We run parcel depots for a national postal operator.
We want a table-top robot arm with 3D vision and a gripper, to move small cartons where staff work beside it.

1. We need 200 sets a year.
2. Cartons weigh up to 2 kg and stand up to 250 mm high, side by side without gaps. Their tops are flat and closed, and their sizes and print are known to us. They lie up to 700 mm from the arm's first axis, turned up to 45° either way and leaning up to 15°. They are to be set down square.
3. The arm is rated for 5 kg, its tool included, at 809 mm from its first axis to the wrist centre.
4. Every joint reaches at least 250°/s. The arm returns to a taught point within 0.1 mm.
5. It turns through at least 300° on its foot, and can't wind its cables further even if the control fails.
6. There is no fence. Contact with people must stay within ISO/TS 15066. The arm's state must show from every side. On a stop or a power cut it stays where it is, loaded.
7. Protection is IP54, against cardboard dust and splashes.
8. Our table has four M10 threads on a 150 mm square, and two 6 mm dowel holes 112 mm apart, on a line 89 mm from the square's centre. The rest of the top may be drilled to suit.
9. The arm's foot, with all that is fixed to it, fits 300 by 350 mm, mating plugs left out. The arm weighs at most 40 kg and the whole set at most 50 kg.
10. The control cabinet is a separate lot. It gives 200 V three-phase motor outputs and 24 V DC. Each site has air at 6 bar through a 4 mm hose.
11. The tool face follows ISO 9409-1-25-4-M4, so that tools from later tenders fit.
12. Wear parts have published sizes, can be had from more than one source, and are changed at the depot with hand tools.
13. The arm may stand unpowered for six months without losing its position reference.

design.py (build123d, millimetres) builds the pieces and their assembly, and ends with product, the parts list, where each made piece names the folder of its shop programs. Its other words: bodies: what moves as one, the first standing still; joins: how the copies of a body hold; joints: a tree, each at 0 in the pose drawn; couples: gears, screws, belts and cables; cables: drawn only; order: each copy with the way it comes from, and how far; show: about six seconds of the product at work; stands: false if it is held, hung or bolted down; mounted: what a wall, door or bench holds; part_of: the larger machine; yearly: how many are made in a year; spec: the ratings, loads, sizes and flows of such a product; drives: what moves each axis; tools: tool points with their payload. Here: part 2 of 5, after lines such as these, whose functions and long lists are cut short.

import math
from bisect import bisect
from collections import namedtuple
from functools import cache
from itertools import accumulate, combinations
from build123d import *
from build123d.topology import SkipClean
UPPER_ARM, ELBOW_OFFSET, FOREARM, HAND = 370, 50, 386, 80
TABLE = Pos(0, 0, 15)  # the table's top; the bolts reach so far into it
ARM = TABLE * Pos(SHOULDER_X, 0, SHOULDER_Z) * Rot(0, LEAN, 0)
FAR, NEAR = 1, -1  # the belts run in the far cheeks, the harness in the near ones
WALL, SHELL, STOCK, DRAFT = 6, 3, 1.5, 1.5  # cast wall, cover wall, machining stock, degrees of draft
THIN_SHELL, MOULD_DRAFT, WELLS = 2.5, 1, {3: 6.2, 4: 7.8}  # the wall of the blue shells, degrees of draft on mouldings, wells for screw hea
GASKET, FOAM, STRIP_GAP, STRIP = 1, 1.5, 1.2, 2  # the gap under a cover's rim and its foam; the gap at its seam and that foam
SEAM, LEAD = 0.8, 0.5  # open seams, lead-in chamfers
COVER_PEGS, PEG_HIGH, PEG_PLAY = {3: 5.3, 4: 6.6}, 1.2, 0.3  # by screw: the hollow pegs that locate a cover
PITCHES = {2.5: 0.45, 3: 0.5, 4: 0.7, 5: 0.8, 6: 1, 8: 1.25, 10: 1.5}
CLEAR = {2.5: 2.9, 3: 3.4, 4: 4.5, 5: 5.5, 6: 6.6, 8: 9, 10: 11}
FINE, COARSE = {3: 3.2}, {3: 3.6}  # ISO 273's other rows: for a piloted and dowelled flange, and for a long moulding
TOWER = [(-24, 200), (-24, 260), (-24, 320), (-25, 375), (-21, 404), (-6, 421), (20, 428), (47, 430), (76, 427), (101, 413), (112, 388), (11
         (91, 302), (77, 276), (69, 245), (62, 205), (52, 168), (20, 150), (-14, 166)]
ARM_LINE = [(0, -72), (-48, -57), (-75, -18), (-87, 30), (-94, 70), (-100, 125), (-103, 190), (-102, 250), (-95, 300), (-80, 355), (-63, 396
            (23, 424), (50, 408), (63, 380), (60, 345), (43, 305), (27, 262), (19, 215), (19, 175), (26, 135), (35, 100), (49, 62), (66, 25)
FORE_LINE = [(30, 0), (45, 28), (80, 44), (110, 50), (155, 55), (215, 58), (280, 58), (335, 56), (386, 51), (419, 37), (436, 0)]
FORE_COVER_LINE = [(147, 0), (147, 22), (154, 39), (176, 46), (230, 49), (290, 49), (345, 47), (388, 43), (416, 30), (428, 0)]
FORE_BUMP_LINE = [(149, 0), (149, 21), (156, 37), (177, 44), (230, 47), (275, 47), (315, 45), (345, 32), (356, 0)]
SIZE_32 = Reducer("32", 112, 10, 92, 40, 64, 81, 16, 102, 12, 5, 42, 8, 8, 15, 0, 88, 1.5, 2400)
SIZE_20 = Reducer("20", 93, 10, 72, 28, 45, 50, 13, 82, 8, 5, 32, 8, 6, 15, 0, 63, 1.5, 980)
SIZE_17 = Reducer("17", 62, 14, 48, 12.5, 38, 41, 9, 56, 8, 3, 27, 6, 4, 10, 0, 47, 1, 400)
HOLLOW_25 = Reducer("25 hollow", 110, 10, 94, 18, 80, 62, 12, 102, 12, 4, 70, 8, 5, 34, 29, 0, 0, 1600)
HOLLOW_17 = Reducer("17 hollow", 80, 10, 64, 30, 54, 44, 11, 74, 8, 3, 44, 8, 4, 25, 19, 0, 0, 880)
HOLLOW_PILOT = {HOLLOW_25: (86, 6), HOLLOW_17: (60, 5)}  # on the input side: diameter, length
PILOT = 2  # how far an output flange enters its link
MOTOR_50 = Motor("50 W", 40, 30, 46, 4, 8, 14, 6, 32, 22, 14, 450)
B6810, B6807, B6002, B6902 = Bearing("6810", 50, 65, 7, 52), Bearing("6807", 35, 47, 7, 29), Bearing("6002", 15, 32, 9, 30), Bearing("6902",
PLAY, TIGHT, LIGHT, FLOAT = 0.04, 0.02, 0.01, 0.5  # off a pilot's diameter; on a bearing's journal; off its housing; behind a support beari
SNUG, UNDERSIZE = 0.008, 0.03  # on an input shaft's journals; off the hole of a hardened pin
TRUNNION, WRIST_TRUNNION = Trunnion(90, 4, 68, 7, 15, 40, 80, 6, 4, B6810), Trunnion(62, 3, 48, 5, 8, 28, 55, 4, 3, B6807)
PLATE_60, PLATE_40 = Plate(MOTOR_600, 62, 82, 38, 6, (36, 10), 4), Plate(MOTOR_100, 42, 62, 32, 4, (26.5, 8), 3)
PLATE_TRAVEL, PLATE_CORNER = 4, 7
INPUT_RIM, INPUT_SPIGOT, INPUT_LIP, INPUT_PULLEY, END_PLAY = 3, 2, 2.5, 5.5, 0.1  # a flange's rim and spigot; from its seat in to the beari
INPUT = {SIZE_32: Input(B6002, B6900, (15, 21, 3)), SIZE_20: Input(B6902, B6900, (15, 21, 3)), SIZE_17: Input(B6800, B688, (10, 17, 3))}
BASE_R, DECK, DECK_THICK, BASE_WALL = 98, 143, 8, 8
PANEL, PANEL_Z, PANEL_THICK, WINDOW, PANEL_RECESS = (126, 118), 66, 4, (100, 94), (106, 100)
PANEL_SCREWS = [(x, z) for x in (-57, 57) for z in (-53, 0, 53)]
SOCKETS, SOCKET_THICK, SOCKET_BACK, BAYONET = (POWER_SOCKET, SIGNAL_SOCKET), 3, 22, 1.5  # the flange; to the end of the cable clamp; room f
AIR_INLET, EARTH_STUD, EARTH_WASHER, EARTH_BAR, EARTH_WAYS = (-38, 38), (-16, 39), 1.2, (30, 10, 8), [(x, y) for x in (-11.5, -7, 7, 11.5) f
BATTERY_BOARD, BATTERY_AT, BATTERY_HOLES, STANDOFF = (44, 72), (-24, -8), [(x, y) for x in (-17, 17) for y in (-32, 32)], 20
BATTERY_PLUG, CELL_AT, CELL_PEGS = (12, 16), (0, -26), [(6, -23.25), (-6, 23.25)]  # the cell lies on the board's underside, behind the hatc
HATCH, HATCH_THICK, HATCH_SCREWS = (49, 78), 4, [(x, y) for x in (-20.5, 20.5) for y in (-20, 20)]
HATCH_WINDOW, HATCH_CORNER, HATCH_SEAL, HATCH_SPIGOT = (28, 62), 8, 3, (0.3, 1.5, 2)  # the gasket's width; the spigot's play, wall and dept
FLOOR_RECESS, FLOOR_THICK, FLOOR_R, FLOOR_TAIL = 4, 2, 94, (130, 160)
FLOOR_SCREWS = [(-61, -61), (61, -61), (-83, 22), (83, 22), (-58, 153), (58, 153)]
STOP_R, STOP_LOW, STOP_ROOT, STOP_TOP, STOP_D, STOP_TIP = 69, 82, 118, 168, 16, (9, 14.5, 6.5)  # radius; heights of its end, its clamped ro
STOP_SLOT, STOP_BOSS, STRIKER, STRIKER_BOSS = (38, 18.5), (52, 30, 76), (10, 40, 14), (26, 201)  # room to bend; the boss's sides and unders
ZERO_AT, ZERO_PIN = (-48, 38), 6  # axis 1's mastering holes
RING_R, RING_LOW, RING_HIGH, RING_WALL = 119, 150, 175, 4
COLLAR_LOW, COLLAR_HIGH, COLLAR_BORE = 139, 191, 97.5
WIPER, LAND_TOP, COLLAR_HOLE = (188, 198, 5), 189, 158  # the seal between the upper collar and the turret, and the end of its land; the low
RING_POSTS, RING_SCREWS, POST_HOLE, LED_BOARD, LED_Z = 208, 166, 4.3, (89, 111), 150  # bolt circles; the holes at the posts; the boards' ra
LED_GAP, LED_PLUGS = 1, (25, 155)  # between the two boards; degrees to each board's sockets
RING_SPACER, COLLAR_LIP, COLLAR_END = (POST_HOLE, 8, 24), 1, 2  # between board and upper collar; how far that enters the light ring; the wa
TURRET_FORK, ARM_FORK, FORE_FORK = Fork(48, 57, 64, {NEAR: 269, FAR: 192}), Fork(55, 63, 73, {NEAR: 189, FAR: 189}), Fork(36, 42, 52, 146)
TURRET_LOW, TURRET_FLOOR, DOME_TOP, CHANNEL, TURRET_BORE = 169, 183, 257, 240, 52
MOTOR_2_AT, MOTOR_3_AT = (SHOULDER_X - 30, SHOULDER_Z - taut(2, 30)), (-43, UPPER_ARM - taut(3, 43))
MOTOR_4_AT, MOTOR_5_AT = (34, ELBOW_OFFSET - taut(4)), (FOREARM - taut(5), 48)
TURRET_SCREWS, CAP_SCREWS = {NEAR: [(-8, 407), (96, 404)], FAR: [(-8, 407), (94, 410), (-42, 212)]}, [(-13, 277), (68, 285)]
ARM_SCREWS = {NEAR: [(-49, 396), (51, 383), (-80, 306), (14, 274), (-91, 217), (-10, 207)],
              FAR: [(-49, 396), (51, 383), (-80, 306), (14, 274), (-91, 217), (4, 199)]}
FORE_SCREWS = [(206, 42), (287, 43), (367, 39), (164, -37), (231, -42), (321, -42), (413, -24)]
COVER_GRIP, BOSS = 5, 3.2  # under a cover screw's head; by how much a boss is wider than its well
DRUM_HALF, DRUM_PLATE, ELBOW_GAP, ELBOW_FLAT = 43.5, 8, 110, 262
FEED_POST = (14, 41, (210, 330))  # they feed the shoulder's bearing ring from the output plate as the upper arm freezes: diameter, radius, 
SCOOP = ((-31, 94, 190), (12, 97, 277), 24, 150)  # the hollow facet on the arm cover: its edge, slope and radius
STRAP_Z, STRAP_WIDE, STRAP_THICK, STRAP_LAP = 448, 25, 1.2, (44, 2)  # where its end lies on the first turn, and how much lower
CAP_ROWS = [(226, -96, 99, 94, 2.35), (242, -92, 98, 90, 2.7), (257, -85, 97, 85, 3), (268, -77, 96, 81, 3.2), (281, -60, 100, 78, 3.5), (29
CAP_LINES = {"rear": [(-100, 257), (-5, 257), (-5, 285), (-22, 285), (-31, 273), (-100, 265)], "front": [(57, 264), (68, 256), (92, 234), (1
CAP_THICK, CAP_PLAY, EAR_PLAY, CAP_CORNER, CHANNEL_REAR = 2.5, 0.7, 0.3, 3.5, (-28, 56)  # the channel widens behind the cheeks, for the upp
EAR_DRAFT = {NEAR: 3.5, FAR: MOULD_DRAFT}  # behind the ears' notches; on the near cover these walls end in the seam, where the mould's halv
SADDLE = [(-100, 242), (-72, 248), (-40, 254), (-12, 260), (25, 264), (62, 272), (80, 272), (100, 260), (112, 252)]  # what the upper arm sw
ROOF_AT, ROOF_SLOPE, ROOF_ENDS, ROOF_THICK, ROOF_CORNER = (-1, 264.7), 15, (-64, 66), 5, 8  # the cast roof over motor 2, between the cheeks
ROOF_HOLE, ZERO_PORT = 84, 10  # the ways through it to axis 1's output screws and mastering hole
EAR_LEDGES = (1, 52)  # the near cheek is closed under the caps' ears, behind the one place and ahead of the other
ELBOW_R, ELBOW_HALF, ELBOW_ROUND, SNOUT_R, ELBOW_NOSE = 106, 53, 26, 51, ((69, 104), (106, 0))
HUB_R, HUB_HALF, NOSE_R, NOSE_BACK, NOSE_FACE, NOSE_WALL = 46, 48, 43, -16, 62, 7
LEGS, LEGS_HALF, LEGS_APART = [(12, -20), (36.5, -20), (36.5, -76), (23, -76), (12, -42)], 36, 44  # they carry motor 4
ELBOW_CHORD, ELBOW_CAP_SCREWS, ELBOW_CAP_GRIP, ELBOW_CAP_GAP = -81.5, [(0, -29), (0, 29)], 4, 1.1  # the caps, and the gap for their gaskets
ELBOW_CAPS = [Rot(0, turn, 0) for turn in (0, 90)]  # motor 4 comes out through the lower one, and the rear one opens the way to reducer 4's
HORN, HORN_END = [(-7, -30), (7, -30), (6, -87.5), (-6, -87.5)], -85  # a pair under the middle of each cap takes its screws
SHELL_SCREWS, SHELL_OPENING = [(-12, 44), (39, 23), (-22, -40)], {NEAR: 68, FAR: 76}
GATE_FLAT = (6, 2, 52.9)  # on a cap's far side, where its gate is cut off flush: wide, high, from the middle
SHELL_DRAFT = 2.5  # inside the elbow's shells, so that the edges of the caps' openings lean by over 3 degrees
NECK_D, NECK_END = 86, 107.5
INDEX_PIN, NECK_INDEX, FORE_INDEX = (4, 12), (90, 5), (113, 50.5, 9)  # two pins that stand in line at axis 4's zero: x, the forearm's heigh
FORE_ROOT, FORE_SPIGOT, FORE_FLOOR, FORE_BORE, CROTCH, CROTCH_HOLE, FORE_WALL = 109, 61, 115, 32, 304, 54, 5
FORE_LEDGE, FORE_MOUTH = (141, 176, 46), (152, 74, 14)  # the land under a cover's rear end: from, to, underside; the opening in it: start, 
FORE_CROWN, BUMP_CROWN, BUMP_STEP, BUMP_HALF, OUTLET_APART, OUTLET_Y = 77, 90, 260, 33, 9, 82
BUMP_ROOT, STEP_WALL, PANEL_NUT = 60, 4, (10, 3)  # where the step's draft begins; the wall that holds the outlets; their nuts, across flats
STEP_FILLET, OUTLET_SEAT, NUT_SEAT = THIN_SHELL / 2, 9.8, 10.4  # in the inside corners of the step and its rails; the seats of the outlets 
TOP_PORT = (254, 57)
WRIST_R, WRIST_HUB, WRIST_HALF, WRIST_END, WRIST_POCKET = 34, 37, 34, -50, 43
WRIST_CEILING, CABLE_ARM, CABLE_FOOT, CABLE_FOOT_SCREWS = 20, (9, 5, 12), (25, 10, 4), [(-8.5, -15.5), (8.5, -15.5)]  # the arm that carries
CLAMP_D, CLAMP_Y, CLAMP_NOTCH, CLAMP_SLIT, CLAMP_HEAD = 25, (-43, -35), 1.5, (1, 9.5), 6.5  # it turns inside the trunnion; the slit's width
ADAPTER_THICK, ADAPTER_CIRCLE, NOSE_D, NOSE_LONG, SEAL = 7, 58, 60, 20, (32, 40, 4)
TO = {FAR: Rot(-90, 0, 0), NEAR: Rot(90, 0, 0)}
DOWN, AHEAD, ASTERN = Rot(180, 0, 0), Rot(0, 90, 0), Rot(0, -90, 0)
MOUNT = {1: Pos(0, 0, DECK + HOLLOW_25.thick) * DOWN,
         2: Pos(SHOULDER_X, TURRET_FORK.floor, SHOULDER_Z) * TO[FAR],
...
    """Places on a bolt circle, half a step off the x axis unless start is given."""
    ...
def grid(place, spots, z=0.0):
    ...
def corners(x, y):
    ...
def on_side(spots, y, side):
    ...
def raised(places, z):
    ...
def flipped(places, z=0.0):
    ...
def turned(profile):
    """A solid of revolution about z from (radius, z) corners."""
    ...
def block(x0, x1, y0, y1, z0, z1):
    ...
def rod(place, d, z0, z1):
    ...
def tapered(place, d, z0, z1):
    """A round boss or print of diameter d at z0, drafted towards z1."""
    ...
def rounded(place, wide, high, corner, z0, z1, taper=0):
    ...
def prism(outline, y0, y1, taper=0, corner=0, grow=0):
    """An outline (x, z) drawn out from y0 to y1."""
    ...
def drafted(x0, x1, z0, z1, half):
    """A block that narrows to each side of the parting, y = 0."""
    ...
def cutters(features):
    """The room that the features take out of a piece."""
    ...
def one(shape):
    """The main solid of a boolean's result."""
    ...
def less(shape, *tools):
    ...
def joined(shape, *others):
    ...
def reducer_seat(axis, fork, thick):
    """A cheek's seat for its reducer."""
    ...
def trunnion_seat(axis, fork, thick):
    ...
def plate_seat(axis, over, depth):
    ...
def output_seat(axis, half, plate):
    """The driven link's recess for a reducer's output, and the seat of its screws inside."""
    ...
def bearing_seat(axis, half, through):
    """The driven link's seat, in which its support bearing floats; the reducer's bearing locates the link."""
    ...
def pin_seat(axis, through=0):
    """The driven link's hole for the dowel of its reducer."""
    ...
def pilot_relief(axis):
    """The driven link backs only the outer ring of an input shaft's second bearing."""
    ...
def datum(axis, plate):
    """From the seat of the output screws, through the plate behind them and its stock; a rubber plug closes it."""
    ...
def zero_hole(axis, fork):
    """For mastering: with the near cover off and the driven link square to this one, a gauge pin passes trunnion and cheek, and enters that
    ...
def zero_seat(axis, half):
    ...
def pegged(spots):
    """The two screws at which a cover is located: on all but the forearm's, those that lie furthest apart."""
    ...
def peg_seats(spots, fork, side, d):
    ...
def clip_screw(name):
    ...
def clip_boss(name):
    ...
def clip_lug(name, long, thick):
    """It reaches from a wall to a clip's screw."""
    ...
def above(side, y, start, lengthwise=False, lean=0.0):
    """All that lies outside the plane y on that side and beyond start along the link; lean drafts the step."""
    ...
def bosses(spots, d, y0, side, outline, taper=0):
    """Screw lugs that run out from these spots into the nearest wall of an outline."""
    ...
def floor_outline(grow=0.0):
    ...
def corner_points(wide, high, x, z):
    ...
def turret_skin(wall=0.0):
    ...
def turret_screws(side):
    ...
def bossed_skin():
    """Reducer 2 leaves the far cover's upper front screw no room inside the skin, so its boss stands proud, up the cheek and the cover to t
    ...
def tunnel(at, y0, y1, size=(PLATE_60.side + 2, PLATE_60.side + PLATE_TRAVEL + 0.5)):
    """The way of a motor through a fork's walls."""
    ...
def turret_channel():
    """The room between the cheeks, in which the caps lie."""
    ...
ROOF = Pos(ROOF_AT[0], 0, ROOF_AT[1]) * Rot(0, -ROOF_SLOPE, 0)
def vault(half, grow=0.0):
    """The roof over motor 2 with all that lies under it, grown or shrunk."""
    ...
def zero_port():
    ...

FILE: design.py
@cache
def turret_casting():
    (gap, floor, seat, seam), (back, wide) = TURRET_FORK, CHANNEL_REAR
    outer = less(bossed_skin(), *[above(side, seat + STOCK, seam[side] + STOCK + 1, lean=DRAFT) for side in (NEAR, FAR)])
    walls = joined(block(-200, 200, -floor - STOCK, floor + STOCK, CHANNEL - WALL, 500), block(-200, 200, gap, floor + STOCK, 0, CHANNEL),
                   block(-200, back + WALL, -wide - WALL, wide + WALL, CHANNEL - WALL, DOME_TOP + 4))
    walls = less(walls, tunnel(MOTOR_2_AT, -70, 70), vault(gap, -ROOF_THICK))
    ledges = [block(edge, way * 120, -110, -floor, seam[NEAR] - WALL, z) for edge, way, (_, z) in zip(EAR_LEDGES, (-1, 1), CAP_SCREWS)]
    room = less(turret_skin(WALL), walls, *ledges, rod(on_side(TURRET_SCREWS[FAR][2:], floor - 2, FAR)[0], 11, 0, 60), clip_boss("turret"), rod(Pos(-STOP_R, 0), STRIKER_BOSS[0], TURRET_LOW, STRIKER_BOSS[1]),
                *[boss for side in (NEAR, FAR) for boss in bosses(TURRET_SCREWS[side][:2] + CAP_SCREWS, 11, floor - 2, side, TOWER)])
    holes = [rod(MOUNT[2], SIZE_32.barrel - 2 * STOCK, -12, 4), rod(SUPPORT[2], TRUNNION.pilot - 2 * STOCK, -12, 4), rod(Pos(0, 0), TURRET_BORE - 2 * STOCK, TURRET_LOW - 24, TURRET_FLOOR + 4)]
    roof = less(vault(70), vault(80, -ROOF_THICK), rod(ROOF, ROOF_HOLE, -ROOF_THICK - 1, 1))
    relief = rounded(CLIPS["motor 2"].place, 18, 16, 4, -1.5, 4)  # under the clip's loop
    return outer, joined(room, less(joined(*turret_channel()), roof), relief, *holes)


def turret_features():
    gap, floor, seat, seam = TURRET_FORK
    under, unit, thick, grip = Pos(0, 0, TURRET_LOW) * DOWN, HOLLOW_25, TURRET_FLOOR + STOCK - TURRET_LOW, TURRET_FLOOR - TURRET_LOW - PILOT
    return [Seat(under, unit.out, PILOT, fit=True), Seat(under, TURRET_BORE, TURRET_FLOOR - TURRET_LOW + 2),
            BackFace(under, unit.out_circle + 12, TURRET_FLOOR - TURRET_LOW, 3, TURRET_BORE),
            Drills(circle(under, unit.out_circle, unit.out_bolts, -PILOT), CLEAR[unit.out_bolt], TURRET_FLOOR - TURRET_LOW), Reams([under * Pos(-STOP_R, 0)], STRIKER[0] - UNDERSIZE, STRIKER[1] - STRIKER[2]),
            *reducer_seat(2, TURRET_FORK, floor - gap), *trunnion_seat(2, TURRET_FORK, floor - gap), *plate_seat(2, seat - floor + 1, floor - gap + 1.5),
            *[Taps(on_side(turret_screws(side), seat, side), 4, 10) for side in (NEAR, FAR)], Taps([clip_screw("turret")], 4, 8),
            Taps(flipped([clip_screw("motor 2")], -grip), 4, grip + 1.5), Reams(flipped([Pos(*ZERO_AT)], TURRET_LOW), ZERO_PIN, thick + 1), pin_seat(1), zero_hole(2, TURRET_FORK),
            *[peg_seats(turret_screws(side), TURRET_FORK, side, 4) for side in (NEAR, FAR)], Drills([zero_port()], ZERO_PORT, ROOF_THICK + 0.5)]


def make_turret():
    outer, core = turret_casting()
    with BuildPart() as part:
        add(less(outer, core), clean=False)
        add(block(-200, 200, -200, 200, 0, TURRET_LOW), mode=Mode.SUBTRACT, clean=False)
        add([above(side, TURRET_FORK.seat, TURRET_FORK.seam[side]) for side in (NEAR, FAR)], mode=Mode.SUBTRACT, clean=False)
        add(cutters(turret_features()), mode=Mode.SUBTRACT, clean=False)
        land = WIPER[0] / 2
        add(turned([(land - 2, TURRET_LOW - 1), (land, TURRET_LOW + 1), (land, LAND_TOP), (RING_R, LAND_TOP), (RING_R, TURRET_LOW - 1)]), mode=Mode.SUBTRACT, clean=False)
    return part.part


def elbow_room(grow, half):
    """The room in which the elbow swings, between the upper arm's cheeks."""
    return joined(rod(Pos(0, 0, UPPER_ARM) * TO[FAR], 2 * (ELBOW_GAP + grow), -half, half), block(-125, 0, -half, half, ELBOW_FLAT - grow, UPPER_ARM))


@cache
def arm_casting():
    gap, floor, seat, seam = ARM_FORK
    output = OUTPUT[2].position.Y - SIZE_32.reach
    outer = less(arm_skin(), *[above(side, seat + STOCK, seam[side] + STOCK + 1, lean=DRAFT) for side in (NEAR, FAR)])
    walls = less(joined(elbow_room(WALL, floor + STOCK), block(-200, 200, gap, floor + STOCK, seam[FAR] - 8, UPPER_ARM)), tunnel(MOTOR_3_AT, gap - 5, 70))
    cups = [rod(TO[FAR], SIZE_32.barrel + 14, output - DRUM_PLATE - STOCK, 60), rod(TO[NEAR], TRUNNION.circle + 10, DRUM_HALF - 14, 60)]
    lug = rounded(COUPLER_AT * Pos(-COUPLER[0] / 2, COUPLER[1] / 2 + 20), COUPLER[0] + 2, 44, 4, -9, 50)
    posts = [rod(TO[NEAR] * Rot(0, 0, angle) * Pos(FEED_POST[1], 0), FEED_POST[0], DRUM_PLATE - output, DRUM_HALF - 2) for angle in FEED_POST[2]]
    room = less(arm_skin(WALL), walls, *cups, *posts, clip_boss("upper arm"), lug, *[boss for side in (NEAR, FAR) for boss in bosses(ARM_SCREWS[side], 11, floor - 6, side, ARM_LINE)])
    holes = [rod(MOUNT[3], SIZE_20.barrel - 2 * STOCK, -12, 4), rod(SUPPORT[3], TRUNNION.pilot - 2 * STOCK, -12, 4), rod(TO[NEAR], B6810.outside - 5 - 2 * STOCK, 20, 62)]
    recess = tapered(TO[FAR], SIZE_32.barrel, 60, output + PILOT + STOCK)
    return less(outer, recess), joined(room, elbow_room(0, gap), *holes)


def arm_features():
    gap, floor, seat, seam = ARM_FORK
    return [*output_seat(2, DRUM_HALF, DRUM_PLATE), Seat(Pos(0, -DRUM_HALF, 0) * TO[NEAR], TRUNNION.circle + 8, 0, 2), *bearing_seat(2, DRUM_HALF, 15),
            *reducer_seat(3, ARM_FORK, floor - gap), *trunnion_seat(3, ARM_FORK, floor - gap), *plate_seat(3, seat - floor + 1, floor - gap + 1.5),
            *[Taps(on_side(ARM_SCREWS[side], seat, side), 4, 10) for side in (NEAR, FAR)], Taps([clip_screw("upper arm")], 4, 8),
            pin_seat(2), pilot_relief(2), zero_seat(2, DRUM_HALF), zero_hole(3, ARM_FORK), *[peg_seats(ARM_SCREWS[side], ARM_FORK, side, 4) for side in (NEAR, FAR)],
            Taps(grid(COUPLER_AT, COUPLER_SCREWS), 4, 11), datum(2, DRUM_PLATE)]


def make_upper_arm():
    outer, core = arm_casting()
    with BuildPart() as part:
        add(less(outer, core), clean=False)
        add([above(side, ARM_FORK.seat, ARM_FORK.seam[side]) for side in (NEAR, FAR)], mode=Mode.SUBTRACT, clean=False)
        add(cutters(arm_features()), mode=Mode.SUBTRACT, clean=False)
    return part.part


@cache
def elbow_casting():
    half, along = HUB_HALF + STOCK, Pos(0, 0, ELBOW_OFFSET) * AHEAD
    output, motor_z = OUTPUT[3].position.Y - SIZE_20.reach, MOTOR_4_AT[1]
    nose = one(rod(along, 2 * NOSE_R, NOSE_BACK - 5, NOSE_FACE + 8) & drafted(NOSE_BACK, NOSE_FACE + 2 * STOCK, -100, 150, 50))
    frames = [(Pos(), LEGS), *[(place, HORN) for place in ELBOW_CAPS]]
    outer = joined(tapered(TO[FAR], 2 * HUB_R, 0, half), tapered(TO[NEAR], 2 * HUB_R, 0, half), nose, *[place * prism(line, 0, side * LEGS_HALF, DRAFT) for place, line in frames for side in (FAR, NEAR)],
                   *[tapered(place, 13, 0, half) for side in (NEAR, FAR) for place in on_side(SHELL_SCREWS, 0, side)])
    room = joined(rod(TO[FAR], 2 * (HUB_R - 7), -HUB_HALF + 11, output - DRUM_PLATE - STOCK), rod(along, 2 * (NOSE_R - 6), NOSE_BACK - 18, NOSE_FACE - NOSE_WALL))
    room = less(room, rod(TO[FAR], 2 * HUB_R - 4, output - DRUM_PLATE - STOCK, 60))
    ways = [block(-62, 58, -LEGS_APART / 2, LEGS_APART / 2, motor_z - 34, motor_z + 28), block(HORN_END - 12, -HUB_R - 1, -LEGS_APART / 2, LEGS_APART / 2, -12, 12),
            block(NOSE_FACE - 23, NOSE_FACE - NOSE_WALL, -24, 24, motor_z, ELBOW_OFFSET - 15),
            block(NOSE_FACE - 32, NOSE_FACE - 17, -24, 24, -19, ELBOW_OFFSET - 15), block(-62, -20, -14, 14, motor_z, -2)]
    holes = [rod(along, HOLLOW_PILOT[HOLLOW_17][0] - 2 * STOCK, NOSE_FACE - 10, NOSE_FACE + 22), rod(TO[NEAR], B6810.outside - 5 - 2 * STOCK, 20, half + 16)]
    return less(outer, tapered(TO[FAR], SIZE_20.barrel, 60, output + PILOT + STOCK)), joined(room, *ways, *holes)


def elbow_cap_screws(place=Pos()):
    return flipped(grid(place * Pos(0, 0, HORN_END), ELBOW_CAP_SCREWS))


def elbow_features():
    face, unit = Pos(NOSE_FACE, 0, ELBOW_OFFSET) * AHEAD, HOLLOW_17
    return [*output_seat(3, HUB_HALF, DRUM_PLATE), *bearing_seat(3, HUB_HALF, 12), *[Taps(on_side(SHELL_SCREWS, HUB_HALF, side), 3, 7) for side in (NEAR, FAR)],
            Seat(face, HOLLOW_PILOT[unit][0], NOSE_WALL + 0.5, fit=True), Taps(circle(face, unit.circle, unit.bolts), unit.bolt, 8),
            Pocket(PLATE_AT[4] * Pos(0, -7), [(92, 62)], 9.5, STOCK + 2), Taps(grid(PLATE_AT[4], corners(*PLATE_40.slots)), PLATE_40.screw, 7),
            Taps([spot for place in ELBOW_CAPS for spot in elbow_cap_screws(place)], 3, 7),
            pin_seat(3), pilot_relief(3), zero_seat(3, HUB_HALF), datum(3, DRUM_PLATE)]


def make_elbow_housing():
    outer, core = elbow_casting()
    with BuildPart() as part:
        add(less(outer, core))
        add(block(HORN_END, NOSE_FACE, -HUB_HALF, HUB_HALF, HORN_END, 100), mode=Mode.INTERSECT)
        add(cutters(elbow_features()), mode=Mode.SUBTRACT)
    return part.part


@cache
def fore_casting():
    gap, floor, seat, seam = FORE_FORK
    end = OUTPUT[4].position.X + HOLLOW_17.reach - PILOT
    spigot = one(rod(AHEAD, FORE_SPIGOT, end - 8, FORE_ROOT + 4) & drafted(end - STOCK - 1, 200, -60, 60, 40))
    outer = joined(one(fore_skin() & drafted(FORE_ROOT, 500, -100, 100, 80)), spigot)
    outer = less(outer, *[above(side, seat + STOCK, seam + STOCK, True, DRAFT) for side in (NEAR, FAR)])
    motor_x, motor_y = MOTOR_5_AT
    pad = less(block(motor_x - 28, motor_x + 28, motor_y - 6, motor_y + STOCK, -80, 80), tunnel((motor_x, 0), 0, 70, (PLATE_40.side + PLATE_TRAVEL + 0.5, PLATE_40.side + 3)))
    (x0, x1, under), (start, high, corner) = FORE_LEDGE, FORE_MOUTH
    mouth = prism(corner_points(100, high, start + 50, 0), -90, 90, corner=corner)
    room = less(fore_skin(FORE_WALL), block(0, FORE_FLOOR + STOCK, -80, 80, -80, 80), block(CROTCH - WALL, 500, -floor - STOCK, floor + STOCK, -80, 80), pad,
                *[less(block(x0, x1, side * under, side * 80, -80, 80), mouth) for side in (NEAR, FAR)],
                *[block(motor_x + 27, CROTCH, side * (floor - 3.5), side * (floor + STOCK), -80, 80) for side in (NEAR, FAR)],
                rod(Pos(TOP_PORT[0], 0, TOP_PORT[1]), 14, -10, 10), clip_boss("forearm"), clip_lug("root", 50, 8),
                *[boss for side in (NEAR, FAR) for boss in bosses(FORE_SCREWS, 9, floor - 2, side, both_sides(FORE_LINE))])
    holes = [rod(AHEAD, CROTCH_HOLE, CROTCH - 10, CROTCH + 5), rod(AHEAD, FORE_BORE - 2 * STOCK, end - 22, FORE_FLOOR + 5)]
    bores = [rod(MOUNT[5], SIZE_17.barrel - 2 * STOCK, -10, 4), rod(SUPPORT[5], WRIST_TRUNNION.pilot - 2 * STOCK, -10, 4)]
    return outer, joined(room, *holes, *bores, drafted(CROTCH - 1, 456, -76, 76, gap))


def fore_features():
    gap, floor, seat, seam = FORE_FORK
    unit = HOLLOW_17
    root = OUTPUT[4] * Pos(0, 0, PILOT - unit.reach)
    deep, port = FORE_FLOOR - root.position.X, Pos(TOP_PORT[0], 0, TOP_PORT[1])
    return [Seat(root, unit.out, PILOT, fit=True), Seat(root, FORE_BORE, deep + 2), BackFace(root, unit.out_circle + 8, deep, 3, FORE_BORE),
            Drills(circle(root, unit.out_circle, unit.out_bolts, -PILOT), CLEAR[unit.out_bolt], deep),
            *reducer_seat(5, FORE_FORK, floor - gap), *trunnion_seat(5, FORE_FORK, floor - gap), *plate_seat(5, seat - MOTOR_5_AT[1] + 1, 7),
            *[Taps(on_side(FORE_SCREWS, seat, side), 3, 7) for side in (NEAR, FAR)], Spots([port], 11, 0, 3), Taps([port], 5, 12), Taps([clip_screw("forearm")], 4, 8),
            pin_seat(4), zero_hole(5, FORE_FORK), Reams([Pos(FORE_INDEX[0], 0, FORE_INDEX[1])], INDEX_PIN[0], FORE_INDEX[2]),
            *[peg_seats(FORE_SCREWS, FORE_FORK, side, 3) for side in (NEAR, FAR)], Taps([clip_screw("root")], 4, 9.5)]


def make_forearm():
    outer, core = fore_casting()
    with BuildPart() as part:
        add(less(outer, core), clean=False)
        add(block(0, OUTPUT[4].position.X + HOLLOW_17.reach - PILOT, -80, 80, -80, 80), mode=Mode.SUBTRACT, clean=False)
        add([above(side, FORE_FORK.seat, FORE_FORK.seam, True) for side in (NEAR, FAR)], mode=Mode.SUBTRACT, clean=False)
        add(cutters(fore_features()), mode=Mode.SUBTRACT, clean=False)
    return part.part


@cache
def wrist_casting():
    half, output = WRIST_HALF + STOCK, OUTPUT[5].position.Y - SIZE_17.reach
    barrel = one(rod(Pos(0, 0), 2 * WRIST_R - 0.4, WRIST_END - 6, 0) & drafted(-60, 60, WRIST_END - STOCK - 1, 60, 40))
    outer = joined(tapered(TO[FAR], 2 * WRIST_HUB, 0, half), tapered(TO[NEAR], 2 * WRIST_HUB, 0, half), barrel)
    room = joined(rounded(Pos(0, 0), WRIST_POCKET, WRIST_POCKET, 6, WRIST_END - 20, WRIST_CEILING), rod(TO[NEAR], B6807.outside - 5 - 2 * STOCK, 10, half + 14),
                  rod(TO[FAR], SIZE_17.out_circle + 9 - 2 * STOCK, 10, output - 5 - STOCK))
    return outer, room


def wrist_features():
    end = Pos(0, 0, WRIST_END) * DOWN
    return [*output_seat(5, WRIST_HALF, 5)[:3], Seat(OUTPUT[5] * Pos(0, 0, -SIZE_17.reach - 5) * DOWN, SIZE_17.out_circle + 9, 0, 4),
            *bearing_seat(5, WRIST_HALF, 13), Taps(circle(end, ADAPTER_CIRCLE, 6, start=0), 3, 8), Reams(circle(end, ADAPTER_CIRCLE, 2), 3, 6),
            pin_seat(5, 6), pilot_relief(5), zero_seat(5, WRIST_HALF), datum(5, 5), Taps(flipped(grid(Pos(0, 0, WRIST_CEILING), CABLE_FOOT_SCREWS)), 3, 7)]


def make_wrist_body():
    outer, core = wrist_casting()
    with BuildPart() as part:
        add(less(outer, core))
        add(block(-60, 60, -WRIST_HALF, WRIST_HALF, WRIST_END, 60), mode=Mode.INTERSECT)
        add(cutters(wrist_features()), mode=Mode.SUBTRACT)
    return part.part


# ================================================================ covers and shells: each moulding gives its outside, the room in it, and the pins that leave its holes
def screw_wells(spots, rim, side, d, fit=CLEAR):
    """Clearance holes through a cover's bosses, and the drafted wells in which the heads sit."""
    hole, well, deep = fit[d] / 2, WELLS[d] / 2, 45
    pin = turned([(0, -3), (hole, -3), (hole, COVER_GRIP), (well, COVER_GRIP), (well + deep * math.tan(math.radians(MOULD_DRAFT)), COVER_GRIP + deep), (0, COVER_GRIP + deep)])
    return [place * pin for place in on_side(spots, rim, side)]


def open_wells(spots, rim, side, d, outline):
    """In a steep flank a well opens outward, and leaves no feather edge"""
    return [rod(place, CLEAR[d], -3, COVER_GRIP + 1) for place in on_side(spots, rim, side)] + bosses(spots, WELLS[d], rim + COVER_GRIP, side, outline, -MOULD_DRAFT)


def cover_bosses(spots, rim, side, d, outline):
    """A boss near the wall runs into it; one further off stands free."""
    across, edge = WELLS[d] + BOSS, inset(outline, 0, 120)
    free = [spot for spot in spots if min(math.dist(spot, p) for p in edge) > across + 4]
    posts = [place * turned([(0, 0), (across / 2, 0), (across / 2 + 0.8, 60), (0, 60)]) for place in on_side(free, rim - 5, side)]
    return bosses([spot for spot in spots if spot not in free], across, rim - 5, side, outline, -MOULD_DRAFT) + posts


def footed(outside, spots, rim, side, d):
    """A foot under each boss stands on the casting, so that the screw clamps solid and the gasket is squeezed by a third; two have pegs that enter it."""
    feet = [tapered(place, 2 * d + 0.2, 0.3, -GASKET) for place in on_side(spots, rim, side)]
    return joined(outside, *feet, *[tapered(place, COVER_PEGS[d], 0.1 - GASKET, -GASKET - PEG_HIGH) for place in on_side(pegged(spots), rim, side)])


def beyond_seam(side, rim, seam):
    return above(side, rim, seam + STRIP_GAP, lean=-MOULD_DRAFT / 2)


def ear_notch(name, side, grow, y=TURRET_FORK.seat + GASKET + COVER_GRIP / 2, draft=MOULD_DRAFT):
    """Where a cap's ear reaches into a turret cover, down to the floor that their screw clamps."""
    return one(prism(CAP_LINES[name], side * y, side * 120, -draft, CAP_CORNER, grow) & above(side, y - 1, TURRET_FORK.seam[NEAR] + 1.5 - grow - 2 * (side == NEAR and grow > 0), lean=MOULD_DRAFT))


def moulding(outside, room, pins):
    with BuildPart() as part:
        add(outside, clean=False)
        add(room, mode=Mode.SUBTRACT, clean=False)
        add(pins, mode=Mode.SUBTRACT, clean=False)
    return part.part


@cache
def turret_cover(side):
    rim, seam = TURRET_FORK.seat + GASKET, TURRET_FORK.seam[side]
    lugs = cover_bosses(TURRET_SCREWS[side], rim, side, 4, TOWER)
    lugs += [ear_notch(name, side, CAP_THICK, rim - 3, EAR_DRAFT[side]) for name in CAP_LINES]
    skin = bossed_skin() if side == FAR else turret_skin()
    outside = less(one(skin & beyond_seam(side, rim, seam)), *[ear_notch(name, side, EAR_PLAY) for name in CAP_LINES])
    wells = open_wells(turret_screws(side)[:2], rim, side, 4, TOWER) + screw_wells(turret_screws(side)[2:], rim, side, 4)
    return footed(outside, turret_screws(side), rim, side, 4), less(one(turret_skin(SHELL) & above(side, rim - 2, seam - 2)), *lugs), wells


@cache
def make_turret_cover(side):
    return moulding(*turret_cover(side))


def cap_channel(rear):
    """What a cap fills of the room between the cheeks, on its side of the roof."""
    gap, (back, wide) = TURRET_FORK.gap - CAP_PLAY, CHANNEL_REAR
    bridge = block(-120 if rear else 120, ROOF_ENDS[not rear], -gap, gap, CHANNEL + CAP_PLAY, 280)
    return [bridge] + [prism([(-100, CHANNEL + 1), (back - CAP_PLAY, CHANNEL + 1), (back - CAP_PLAY, 272), (-100, 264)], CAP_PLAY - wide, wide - CAP_PLAY)] * rear


def make_turret_cap(name):
    """Blue trim across the turret, with an ear round each cheek. It seals nothing, and slides off when its two screws are out."""
    gap, wide, rear = TURRET_FORK.gap - CAP_PLAY, CHANNEL_REAR[1], name == "rear"
    outside = joined(body(CAP_ROWS, UPRIGHT), one(tower(-CAP_THICK) & block(-200, 200, -200, 200, 232, 296)))
    channel = cap_channel(rear)
    inside = less(turret_skin(-CAP_PLAY), *channel, *[ear_notch(name, side, 0) for side in (NEAR, FAR)])
    swept = [prism([*SADDLE, (112, 320), (-100, 320)], -gap - 0.2, gap + 0.2), prism([(-100, 252), (-52, 259), (-36, 280), (-100, 280)], 3 - wide, wide - 3)]
    with BuildPart() as part:
        add(one(outside & joined(prism(CAP_LINES[name], -120, 120, corner=CAP_CORNER), *[one(piece & dome()) if rear else piece for piece in channel])), clean=False)
        add(inside, mode=Mode.SUBTRACT, clean=False)
        add([*swept, vault(wide, CAP_PLAY + 0.5), block(ROOF_ENDS[0] - 2, ROOF_ENDS[1], -gap - 0.2, gap + 0.2, CHANNEL - 10, 300)], mode=Mode.SUBTRACT, clean=False)
        for side in (NEAR, FAR):
            add(screw_wells([CAP_SCREWS[not rear]], TURRET_FORK.seat + GASKET, side, 4), mode=Mode.SUBTRACT, clean=False)
    return one(part.part)

def scoop(side, sunk=0.0):
    """A hollow facet across the arm cover's lower front corner."""
    (x0, y0, z0), (x1, y1, z1), slope, radius = SCOOP
    along = Vector(x1 - x0, side * (y1 - y0), z1 - z0).normalized()
    across = Vector(along.Z, 0, -along.X).normalized()
    normal = across * math.sin(math.radians(slope)) + Vector(0, side, 0) * math.cos(math.radians(slope))
    return rod(Plane(Vector(x0, side * y0, z0) + normal * radius, z_dir=along).location, 2 * (radius + sunk), -40, 220)


@cache
def arm_cover(side):
    rim, seam, spots = ARM_FORK.seat + GASKET, ARM_FORK.seam[side], ARM_SCREWS[side]
    outside = footed(one(arm_skin() & beyond_seam(side, rim, seam)), spots, rim, side, 4)
    room = less(one(arm_skin(SHELL) & above(side, rim - 2, seam - 2)), *[scoop(side, SHELL)] * (side == NEAR), *cover_bosses(spots, rim, side, 4, ARM_LINE))
    return less(outside, scoop(side)) if side == NEAR else outside, room, screw_wells(spots, rim, side, 4)


@cache
def make_arm_cover(side):
    return moulding(*arm_cover(side))


def outlets():
    """Square to the drafted step of the far forearm cover."""
    return [Pos(BUMP_STEP, BUMP_ROOT, 0) * Rot(0, 0, MOULD_DRAFT) * Pos(0, OUTLET_Y - BUMP_ROOT, way * OUTLET_APART) * AHEAD for way in (1, -1)]


def forearm_bump(wall):
    """The raised field on a forearm cover: it steps down in the middle, and runs out in two rails."""
    rim, step = FORE_FORK.seat + GASKET, BUMP_STEP - STEP_WALL * (wall > 0)
    ramp = [(BUMP_STEP - 4, 95), (BUMP_STEP + 2, 88), (335, 68), (380, 68), (380, 95)]
    ramp = Solid.extrude(Face(Wire.make_polygon([(x, y - wall, -70) for x, y in ramp])), (0, 0, 140))
    with BuildPart() as notch:
        add(prism(corner_points(200, 2 * (BUMP_HALF + wall), step + 100, 0), BUMP_ROOT, 100, -MOULD_DRAFT, 2 + wall))
        split(bisect_by=Plane.XZ.offset(wall - FORE_CROWN), keep=Keep.BOTTOM)
        fillet(notch.faces().sort_by(Axis.Y)[0].edges(), STEP_FILLET + wall)
        if wall:
            add(block(0, 500, BUMP_CROWN - wall, 110, -70, 70))
            fillet([edge for edge in notch.edges() if abs(edge.center().Y - BUMP_CROWN + wall) < 0.01 and abs(edge.center().Z) < 60 and 0 < edge.center().X < 500], STEP_FILLET)
    return less(crowned(both_sides(FORE_BUMP_LINE), rim + 4, BUMP_CROWN, 15, wall), ramp, notch.part, block(0, 400, 0, rim + 8, -70, 70))


@cache
def forearm_cover():
    rim, line = FORE_FORK.seat + GASKET, both_sides(FORE_COVER_LINE)
    outside = joined(less(crowned(line, rim - 1, FORE_CROWN, 12), block(0, 500, 0, rim, -70, 70)), forearm_bump(0))
    room = joined(crowned(line, rim - 1, FORE_CROWN, 12, THIN_SHELL), forearm_bump(THIN_SHELL))
    return footed(outside, FORE_SCREWS, rim, FAR, 3), less(room, *cover_bosses(FORE_SCREWS, rim, FAR, 3, line)), screw_wells(FORE_SCREWS, rim, FAR, 3, COARSE)


@cache
def forearm_moulding():
    return moulding(*forearm_cover())


def outlet_seats():
    """Moulded cradles in the step's fillet, so that the outlets' collars lie flat."""
    return [rod(place, OUTLET_SEAT, 0, 2 * STEP_FILLET) for place in outlets()]


def nut_seats():
    """The same for their nuts, inside."""
    with BuildPart() as seats:
        with BuildSketch(*raised(outlets(), -STEP_WALL)):
            RegularPolygon(NUT_SEAT / 2, 6, major_radius=False)
        extrude(amount=-2 * STEP_FILLET)
    return seats.solids()


def outlet_features():
    return [Drills(outlets(), 8.2, STEP_WALL + 1)]


def make_forearm_cover(side):
    """The far one carries the tool's air and electrical outlets."""
    with BuildPart() as part:
        if side == NEAR:
            add(forearm_moulding().mirror(Plane.XZ), clean=False)
        else:
            add(forearm_moulding(), clean=False)
            add([*outlet_seats(), *nut_seats()], mode=Mode.SUBTRACT, clean=False)
            add(cutters(outlet_features()), mode=Mode.SUBTRACT, clean=False)
    return part.part


def traced(wire):
    """A closed outline in a plane of y, laid flat on z = 0."""
    edges = [edge for edge in wire.order_edges() if edge.length > 0.4]
    flat = lambda p: Vector(p.X, p.Z)
    ends = [flat(edge @ 0) for edge in edges]
    runs = []
    for edge, a, b in zip(edges, ends, ends[1:] + ends[:1]):
        count = math.ceil(edge.length / 4) + 1
        between = [flat(edge @ (k / count)) for k in range(1, count)]
        runs.append(Edge.make_line(a, b) if edge.geom_type == GeomType.LINE else Edge.make_three_point_arc(a, flat(edge @ 0.5), b) if edge.geom_type == GeomType.CIRCLE else Edge.make_spline([a, *between, b]))
    return Wire(runs)


def gasket(cover, side, seat):
    """Self-adhesive closed-cell foam on a cover's rim, at its free thickness; the cover's feet locate it."""
    rim = max((face for face in cover.faces().filter_by(Plane.XZ) if abs(face.center().Y - side * (seat + GASKET)) < 0.01), key=lambda face: face.area)
    holes = [Wire.make_circle(edge.radius, Plane((edge.arc_center.X, edge.arc_center.Z))) if len(wire.edges()) == 1 and (edge := wire.edge()).geom_type == GeomType.CIRCLE else traced(wire) for wire in rim.inner_wires()]
    with BuildPart() as part:
        extrude(Face(traced(rim.outer_wire()), holes), FOAM, dir=(0, 0, 1), clean=False)
    return part.part


def gasket_at(fork, side):
    return Pos(0, side * fork.seat + FOAM * (side == FAR), 0) * TO[NEAR]


def strip_at(fork, side):
    return Pos(0, 0, fork.seam[side] + (STRIP_GAP - STRIP) / 2)


def make_seam_strip(cover):
    """Self-adhesive foam on the casting's step, under the cover's lower edge, at its free thickness. Its ends run on under the gasket, as far as the seat."""
    outline = traced(cover.faces().filter_by(GeomType.PLANE).sort_by(Axis.Z)[0].outer_wire().rotate(Axis.X, 90))
    rim = min((corner.Y for corner in outline.vertices()), key=abs)
    with BuildPart() as part:
        with BuildSketch():
            add(Face(outline))
            for end in [edge for edge in outline.edges() if abs(edge.center().Y - rim) < 0.01]:
                with Locations(end.center() - Vector(0, math.copysign(GASKET / 2, rim))):
                    Rectangle(end.length, GASKET)
        extrude(amount=STRIP, dir=(0, 0, 1), clean=False)
    return part.part


def make_turret_gasket(side):
    return gasket(make_turret_cover(side), side, TURRET_FORK.seat)


def make_arm_gasket(side):
    return gasket(make_arm_cover(side), side, ARM_FORK.seat)


def make_forearm_gasket():
    return gasket(forearm_moulding(), FAR, FORE_FORK.seat)


def elbow_slant(depth, lean=0.0):
    """The plane of the elbow's front, or one so deep behind it."""
    (x0, z0), (x1, z1) = ELBOW_NOSE
    normal = (Vector(z0 - z1, 0, x1 - x0).normalized() + Vector(0, math.tan(math.radians(lean)), 0)).normalized()
    return Plane(Vector(x1, 0, z1) - normal * (depth + 1.5), z_dir=normal)


def elbow_form(side, wall, draft=MOULD_DRAFT):
    """Half a drum with a round edge, and the snout that runs out of it along axis 4."""
    with BuildPart() as part:
        with BuildSketch(Plane.XZ):
            Circle(ELBOW_R - wall)
        extrude(amount=-side * (ELBOW_HALF - wall), taper=draft)
        fillet([edge for edge in part.edges() if abs(edge.center().Y) > ELBOW_HALF - wall - 0.1], ELBOW_ROUND - wall)
        add(one(rod(Pos(0, 0, ELBOW_OFFSET) * AHEAD, 2 * (SNOUT_R - wall), 0, 120) & block(-10, 130, 0, side * 60, -10, 110)))
        split(bisect_by=elbow_slant(wall, side * MOULD_DRAFT), keep=Keep.BOTTOM)
    return part.part.solid()


def elbow_shell(side):
    zero = [zero_seat(3, HUB_HALF).places[0]] * (side == NEAR)
    lands = [rod(TO[side], SHELL_OPENING[side] + 7, HUB_HALF, 60), *[rod(place, 10, 0, 12) for place in on_side(SHELL_SCREWS, HUB_HALF, side) + zero]]
    room = joined(less(elbow_form(side, THIN_SHELL, SHELL_DRAFT), *lands), rod(Pos(0, 0, ELBOW_OFFSET) * AHEAD, NECK_D + 1, 62, 120))
    heads = on_side(SHELL_SCREWS, HUB_HALF + 3, side)
    outside = elbow_form(side, 0)
    for place in ELBOW_CAPS:
        outside = one(outside & place * above(side, SEAM / 4, ELBOW_CHORD + ELBOW_CAP_GAP, lean=-MOULD_DRAFT / 2))
    return outside, room, [tapered(TO[side], SHELL_OPENING[side], 56, 44), *cutters([Drills(heads, CLEAR[3], 4), Spots(heads, 6.4, 0, 4)]), *[tapered(place, 5.2, 6, -1) for place in zero]]


@cache
def make_elbow_shell(side):
    return moulding(*elbow_shell(side))


def shell_rims():
    """The faces on which the elbow's shells meet; the first lies between the two caps."""
    return make_elbow_shell(FAR).faces().filter_by(Plane.XZ).filter_by(lambda face: abs(face.center().Y - SEAM / 4) < 0.01).sort_by(SortBy.AREA)


def make_shell_sealant():
    """A bead in the seam between the elbow's shells, and round the neck."""
    rims = shell_rims()[1:]
    with BuildPart() as part:
        add(Pos(0, 0, ELBOW_OFFSET) * AHEAD * turned([(NECK_D / 2, 60), (NECK_D / 2 + 0.52, 60), (NECK_D / 2 + 0.52, 110), (NECK_D / 2, 110)]))
        split(bisect_by=elbow_slant(0.3), keep=Keep.BOTTOM)
        split(bisect_by=elbow_slant(THIN_SHELL + 0.3), keep=Keep.TOP)
        extrude(rims, SEAM / 2, dir=(0, -1, 0))
    return part.part


def make_short_sealant():
    """The bead in the same seam between the two caps."""
    rim = shell_rims()[0]
    with BuildPart() as part:
        extrude(rim, SEAM / 2, dir=(0, -1, 0))
    return part.part


def elbow_cap():
    form = lambda wall: joined(*[one(elbow_form(side, wall) & block(-90, 90, -60, 60, -120, ELBOW_CHORD + wall / 2)) for side in (NEAR, FAR)])
    hole, well = CLEAR[3] / 2, WELLS[3] / 2
    boss = turned([(0, 0), (well + BOSS / 2, 0), (well + BOSS / 2 + 0.4, 24), (0, 24)])
    pin = turned([(0, -1), (hole, -1), (hole, ELBOW_CAP_GRIP), (well, ELBOW_CAP_GRIP), (well + 0.4, 26), (0, 26)])
    wide, high, half = GATE_FLAT
    outside = joined(form(0), block(-wide / 2, wide / 2, half - 1, half, ELBOW_CHORD - high, ELBOW_CHORD - 0.1))
    return outside, less(form(THIN_SHELL), *[place * boss for place in elbow_cap_screws()]), [place * pin for place in elbow_cap_screws()]


@cache
def make_elbow_cap():
    """The rear one faces clear of the upper arm with the forearm level, the lower one with the forearm raised."""
    return moulding(*elbow_cap())


def make_elbow_gasket():
    """Self-adhesive foam on the cap's rim, at its free thickness."""
    rim = Sketch() + [face for face in make_elbow_cap().faces().filter_by(Plane.XY) if abs(face.center().Z - ELBOW_CHORD) < 0.01]
    outer, inner = (traced(wire.rotate(Axis.X, 90)) for wire in (rim.face().outer_wire(), *rim.face().inner_wires()))
    with BuildPart() as part:
        extrude(Face(outer, [inner]), STRIP, dir=(0, 0, 1), clean=False)
    return part.part


def make_strap():
    """One turn, whose end laps over it on the near side."""
    (start, drop), level = STRAP_LAP, ARM.inverse() * TABLE * Pos(0, 0, STRAP_Z)
    turn = arm_skin(-STRAP_THICK) & level * block(-100, 200, -100, 100, -STRAP_WIDE / 2, STRAP_WIDE / 2)
    lap = arm_skin(-2 * STRAP_THICK) & level * block(start, 200, -100, -5, -STRAP_WIDE / 2 - drop, STRAP_WIDE / 2 - drop)
    with BuildPart() as part:
        add(joined(one(turn), one(lap)), clean=False)
        add(arm_skin(), mode=Mode.SUBTRACT, clean=False)
    return part.part


# ================================================================ light ring
def ring_posts(z):
    return circle(Pos(0, 0), RING_POSTS, 4, z)


LIP = RING_R - RING_WALL - 0.3  # the collars' lips centre the light ring


def lower_collar():
    top, floor = DECK + SHELL, COLLAR_LOW + SHELL
    outside = turned([(COLLAR_HOLE / 2, DECK), (BASE_R - 1.7, DECK), (BASE_R - 1.5, COLLAR_LOW), (RING_R - 8, COLLAR_LOW), (RING_R - 2.5, DECK), (RING_R - 1, RING_LOW - 2), (RING_R - 1, RING_LOW), (LIP, RING_LOW), (LIP, RING_LOW + 2), (COLLAR_HOLE / 2, RING_LOW + 2)])
    room = turned([(70, top), (BASE_R + 1.3, top), (BASE_R + 1.5, floor), (RING_R - 9, floor), (LIP - 1.5, DECK + 1.5), (LIP - 1.2, RING_LOW + 3), (70, RING_LOW + 3)])
    heads = flipped(ring_posts(LED_Z - SHELL))
    pins = cutters([Drills(circle(Pos(0, 0), RING_SCREWS, 4, top, 0), CLEAR[4], SHELL + 1), Drills(heads, POST_HOLE, SHELL + 1)]) + [tapered(place, 8.6, 10, 0) for place in heads]
    return outside, less(room, *[tapered(place, 13, -10, 0) for place in ring_posts(LED_Z)]), pins


def make_lower_collar():
    return moulding(*lower_collar())


def make_light_ring():
    with BuildPart() as part:
        with BuildSketch():
            Circle(RING_R)
            Circle(RING_R - RING_WALL, mode=Mode.SUBTRACT)
        extrude(amount=RING_HIGH - RING_LOW)
        chamfer(part.edges().filter_by(GeomType.CIRCLE).group_by(SortBy.RADIUS)[-1], LEAD)
    return part.part


def collar_section():
    """The upper collar's section as a solid, with the groove that holds the turret's seal."""
    crown, low, seat = COLLAR_HIGH - SHELL, RING_HIGH - COLLAR_LIP, WIPER[1] / 2
    groove = crown - WIPER[2] - 0.1
    with BuildSketch() as sketch:
        with BuildLine():
            Polyline((COLLAR_BORE + 4.5, COLLAR_HIGH), (COLLAR_BORE, COLLAR_HIGH), (COLLAR_BORE, crown), (seat, crown), (seat, groove), (COLLAR_BORE, groove), (COLLAR_BORE, groove - 1.5),
                     (seat + 2, groove - 1.5), (LIP - 2, low), (LIP, low), (LIP, RING_HIGH), (RING_R - 1, RING_HIGH), (RING_R - 1, RING_HIGH + 2))
            RadiusArc((RING_R - 1, RING_HIGH + 2), (COLLAR_BORE + 4.5, COLLAR_HIGH), -22)
        make_face()
    return sketch.sketch.face()


def make_upper_collar():
    """One of two halves. With its screws out it lifts off the light ring's edge and slides away sideways, and the turret stays on."""
    crown, skirt, foot, outline = COLLAR_HIGH - SHELL, WIPER[1] / 2 + 2, LED_Z + 1.6 + RING_SPACER[2], collar_section()
    posts = [place for place in ring_posts(foot) if place.position.X > 0]
    with BuildPart() as room:
        with BuildSketch(Plane.XZ):
            with BuildLine():
                Polyline((skirt + 0.6, crown), (skirt, crown), (skirt, RING_HIGH - 3), (LIP - 2, RING_HIGH - 3), (LIP - 2, RING_HIGH + 4))
                RadiusArc((LIP - 2, RING_HIGH + 4), (skirt + 0.6, crown), -19)
            make_face()
        revolve(axis=Axis.Z)
        split(bisect_by=Plane.YZ.offset(GASKET / 2 + COLLAR_END), keep=Keep.TOP)
    with BuildPart() as part:
        with BuildSketch(Plane.XZ):
            add(outline)
        revolve(axis=Axis.Z)
        split(bisect_by=Plane.YZ.offset(GASKET / 2), keep=Keep.TOP)
        add(less(room.part, *[rod(place, 8.5, 0, COLLAR_HIGH - foot) for place in posts]), mode=Mode.SUBTRACT)
        add([rod(place, 8.5, 0, 7) for place in posts])
        add([rod(place, 3.2, -1, 11) for place in posts], mode=Mode.SUBTRACT)
    return part.part


def make_collar_gasket():
    """Self-adhesive foam on one end of each half of the upper collar, at its free thickness."""
    with BuildPart() as part:
        extrude(collar_section(), FOAM, dir=(0, 0, 1))
    return part.part


def make_led_board():
    """Half of the ring: with the upper collar's halves off and the light ring pushed up round the turret, it lifts over the lower collar's lip and slides out sideways."""
    with BuildPart() as part:
        with BuildSketch():
            Circle(LED_BOARD[1])
            Circle(LED_BOARD[0], mode=Mode.SUBTRACT)
            with Locations(ring_posts(0)):
                Circle(POST_HOLE / 2, mode=Mode.SUBTRACT)
            split(bisect_by=Plane.XZ.offset(-LED_GAP / 2), keep=Keep.BOTTOM)
        extrude(amount=1.6)
    return part.part


# ================================================================ base: floor, panel, battery board
def make_floor_plate():
    with BuildPart() as part:
        with BuildSketch():
            add(floor_outline())
            with Locations(FLOOR_SCREWS):
                Circle(CLEAR[3] / 2, mode=Mode.SUBTRACT)
        extrude(amount=FLOOR_THICK)
    return part.part


def make_floor_sealant():
    """A bead in the gap round the floor plate's edge."""
    with BuildPart() as part:
        with BuildSketch():
            add(floor_outline(0.5))
            add(floor_outline(), mode=Mode.SUBTRACT)
        extrude(amount=FLOOR_THICK)
    return part.part


def socket_screws(place):
    return [spot for s in SOCKETS for spot in grid(place * Pos(*s.at), corners(s.holes / 2, s.holes / 2))]


def standoffs(place):
    return grid(place * Pos(*BATTERY_AT), BATTERY_HOLES)


def panel_features():
    face = Pos(0, 0, PANEL_THICK)
    return [Taps(socket_screws(face), 3, PANEL_THICK + 1), Taps([face * Pos(*AIR_INLET)], 8, PANEL_THICK + 2.5), Taps([face * Pos(*EARTH_STUD)], 4, PANEL_THICK + 1.5), Drills(standoffs(face), 4.2, PANEL_THICK + 1),
            Taps(grid(face * Pos(*BATTERY_AT), HATCH_SCREWS), 3, PANEL_THICK + 1)]


def panel_blank():
    with BuildSketch() as sketch:
        RectangleRounded(*PANEL, 6)
        with Locations(PANEL_SCREWS):
            Circle(CLEAR[4] / 2, mode=Mode.SUBTRACT)
        for s in SOCKETS:
            with Locations(s.at):
                Circle(s.front / 2 + BAYONET, mode=Mode.SUBTRACT)
        with Locations(BATTERY_AT):
            RectangleRounded(*HATCH_WINDOW, HATCH_CORNER, mode=Mode.SUBTRACT)
    return sketch.sketch.face()


def make_connector_panel():
    with BuildPart() as part:
        extrude(panel_blank(), PANEL_THICK)
        add(cutters(panel_features()), mode=Mode.SUBTRACT)
    return part.part


def make_panel_gasket():
    with BuildPart() as part:
        with BuildSketch():
            RectangleRounded(*PANEL_RECESS, 9.5)
            RectangleRounded(*WINDOW, 8, mode=Mode.SUBTRACT)
        extrude(amount=FOAM)
    return part.part


def hatch_window(grow):
    with BuildSketch() as sketch:
        RectangleRounded(HATCH_WINDOW[0] + 2 * grow, HATCH_WINDOW[1] + 2 * grow, HATCH_CORNER + grow)
    return sketch.sketch.face()


def make_battery_hatch():
    """The encoders' cell is changed through it, with the panel in place. Its rim bears on the panel, and the gasket lies in a rebate round its spigot."""
    play, wall, deep = HATCH_SPIGOT
    with BuildPart() as part:
        with BuildSketch():
            RectangleRounded(*HATCH, 5)
            with Locations(HATCH_SCREWS):
                Circle(CLEAR[3] / 2, mode=Mode.SUBTRACT)
        extrude(amount=HATCH_THICK)
        with BuildSketch():
            add(hatch_window(HATCH_SEAL + play))
        extrude(amount=GASKET, mode=Mode.SUBTRACT)
        with BuildSketch(Plane.XY.offset(GASKET)):
            add(hatch_window(-play))
            add(hatch_window(-play - wall), mode=Mode.SUBTRACT)
        extrude(amount=-GASKET - deep)
        chamfer(part.faces().sort_by(Axis.Z)[0].outer_wire().edges(), LEAD)
    return part.part


def make_hatch_gasket():
    """Self-adhesive foam, at its free thickness."""
    with BuildPart() as part:
        with BuildSketch():
            add(hatch_window(HATCH_SEAL))
            add(hatch_window(0), mode=Mode.SUBTRACT)
        extrude(amount=FOAM)
    return part.part


def make_battery_board():
    with BuildPart() as part:
        with BuildSketch():
            Rectangle(*BATTERY_BOARD)
            with Locations(BATTERY_HOLES):
                Circle(1.6, mode=Mode.SUBTRACT)
            with Locations(CELL_PEGS):  # AA holder
                Circle(1.3, mode=Mode.SUBTRACT)
        extrude(amount=1.6)
    return part.part


# ================================================================ made drive parts
def trunnion_profile(t):
    bore, pilot, seat, end = t.bore / 2, (t.pilot - PLAY) / 2, (t.bearing.bore + TIGHT) / 2, -t.reach - t.bearing.width
    return [(bore + 2, t.thick), (t.flange / 2 - LEAD, t.thick), (t.flange / 2, t.thick - LEAD), (t.flange / 2, 0), (pilot, 0), (pilot, LEAD - t.spigot), (pilot - LEAD, -t.spigot),
            (seat + 1.5, -t.spigot), (seat + 1.5, -t.reach), (seat, -t.reach), (seat, end + LEAD), (seat - LEAD, end), (bore + 1, end), (bore, end + 1), (bore, t.thick - 2)]


def trunnion_features(t):
    """The screws' holes, and one that lets the mastering pin through."""
    return [Drills([*circle(Pos(0, 0), t.circle, t.bolts, t.thick), Pos(t.circle / 2, 0, t.thick)], CLEAR[t.bolt], t.thick + 0.3)]


def make_trunnion(t):
    """The hollow journal opposite a reducer; the harness runs through it."""
    with BuildPart() as part:
        add(turned(trunnion_profile(t)))
        add(cutters(trunnion_features(t)), mode=Mode.SUBTRACT)
    return part.part


def input_bearing_z(u):
    return -INPUT_LIP - INPUT[u].bearing.width


def input_boss_r(u):
    return INPUT[u].bearing.outside / 2 + 3


def input_flange_profile(u):
    (bearing, _, (_, across, wide)), spigot, boss, end = INPUT[u], u.cup / 2 + 1.5 - PLAY / 2, input_boss_r(u), input_bearing_z(u)
    seat, seal, floor = (bearing.outside - LIGHT) / 2, across / 2, INPUT_RIM - wide
    return [(seal + 0.3, INPUT_RIM), (u.rim / 2 - LEAD, INPUT_RIM), (u.rim / 2, INPUT_RIM - LEAD), (u.rim / 2, 0), (spigot, 0), (spigot, LEAD - INPUT_SPIGOT), (spigot - LEAD, -INPUT_SPIGOT),
            (boss, -INPUT_SPIGOT), (boss, end), (seat + LEAD, end), (seat, end + LEAD), (seat, -INPUT_LIP), (seat - 1.4, -INPUT_LIP), (seat - 1.4, 0.5 - INPUT_LIP), (seal - 1, 0.5 - INPUT_LIP),
            (seal - 1, floor), (seal, floor), (seal, INPUT_RIM - 0.3)]


def input_flange_features(u):
    return [Drills(circle(Pos(0, 0), u.circle, u.bolts, INPUT_RIM), CLEAR[u.bolt], INPUT_RIM + 0.3)]


def make_input_flange(u):
    """Closes a reducer's grease room, and carries the input shaft's seal and its bearing beside the pulley."""
    with BuildPart() as part:
        add(turned(input_flange_profile(u)))
        add(cutters(input_flange_features(u)), mode=Mode.SUBTRACT)
    return part.part


def plate_blank(p):
    with BuildSketch() as sketch:
        RectangleRounded(p.side, p.side, PLATE_CORNER)
        RectangleRounded(p.span, p.ear, PLATE_CORNER)
        Circle(p.motor.pilot / 2 - 0.5, mode=Mode.SUBTRACT)
        with Locations(corners(*p.slots)):
            SlotCenterToCenter(PLATE_TRAVEL, CLEAR[p.screw], 90, mode=Mode.SUBTRACT)
    return sketch.sketch.face()


def plate_features(p):
    return [Seat(DOWN, p.motor.pilot, p.thick + 0.5, fit=True), Taps(circle(DOWN, p.motor.circle, 4), p.motor.screw, p.thick + 2 * PITCHES[p.motor.screw])]


def make_motor_plate(p):
    """Slides in its slots to tension the belt."""
    with BuildPart() as part:
        extrude(plate_blank(p), p.thick)
        add(cutters(plate_features(p)), mode=Mode.SUBTRACT)
    return part.part


STOP_LONG, STOP_NECK = STOP_TOP - STOP_LOW, STOP_TOP - STOP_LOW - STOP_TIP[1]
STOP_SEAT, STOP_SHANK = 44, 15.8  # the length that is turned to the fit, and the diameter above it
STOP_PROFILE = [(0, 0), (STOP_D / 2 - LEAD, 0), (STOP_D / 2 + TIGHT, LEAD), (STOP_D / 2 + TIGHT, STOP_SEAT), (STOP_SHANK / 2, STOP_SEAT + 1), (STOP_SHANK / 2, STOP_NECK - STOP_TIP[2]),
                (STOP_TIP[0] / 2, STOP_NECK), (STOP_TIP[0] / 2, STOP_LONG - LEAD), (STOP_TIP[0] / 2 - LEAD, STOP_LONG), (0, STOP_LONG)]


def make_stop_pin():
    """Pressed into the base below the slot in which it bends."""
    with BuildPart() as part:
        add(turned(STOP_PROFILE))
    return part.part


def tube_profile(t):
    bore = t.bore / 2
    return [(bore + 2, 0), (t.flange / 2, 0), (t.flange / 2, t.thick), (t.outside / 2, t.thick), (t.outside / 2, t.length - LEAD), (t.outside / 2 - LEAD, t.length), (bore + LEAD, t.length), (bore, t.length - LEAD), (bore, 2)]


def make_cable_tube(t):
    """Keeps the harness off a hollow input shaft."""
    with BuildPart() as part:
        add(turned(tube_profile(t)))
    return part.part


def wrist_leads():
    """Where motor 6's two cables run out, square to the wrist body's middle plane: x and z."""
    return [(spot.X, spot.Z) for place in plug_places(MOTOR_50) for spot in [(MOTOR_AT[6] * place).position]]


def clamp_screws():
    """One draws the slit shut between the cables, and one holds the clamp on its arm."""
    (x0, z), (x1, _) = wrist_leads()
    return [Pos((x0 + x1) / 2, sum(CLAMP_Y) / 2, z - CLAMP_HEAD) * DOWN, Pos(0, CLAMP_Y[0], sum(CABLE_ARM[1:]) / 2) * TO[NEAR]]
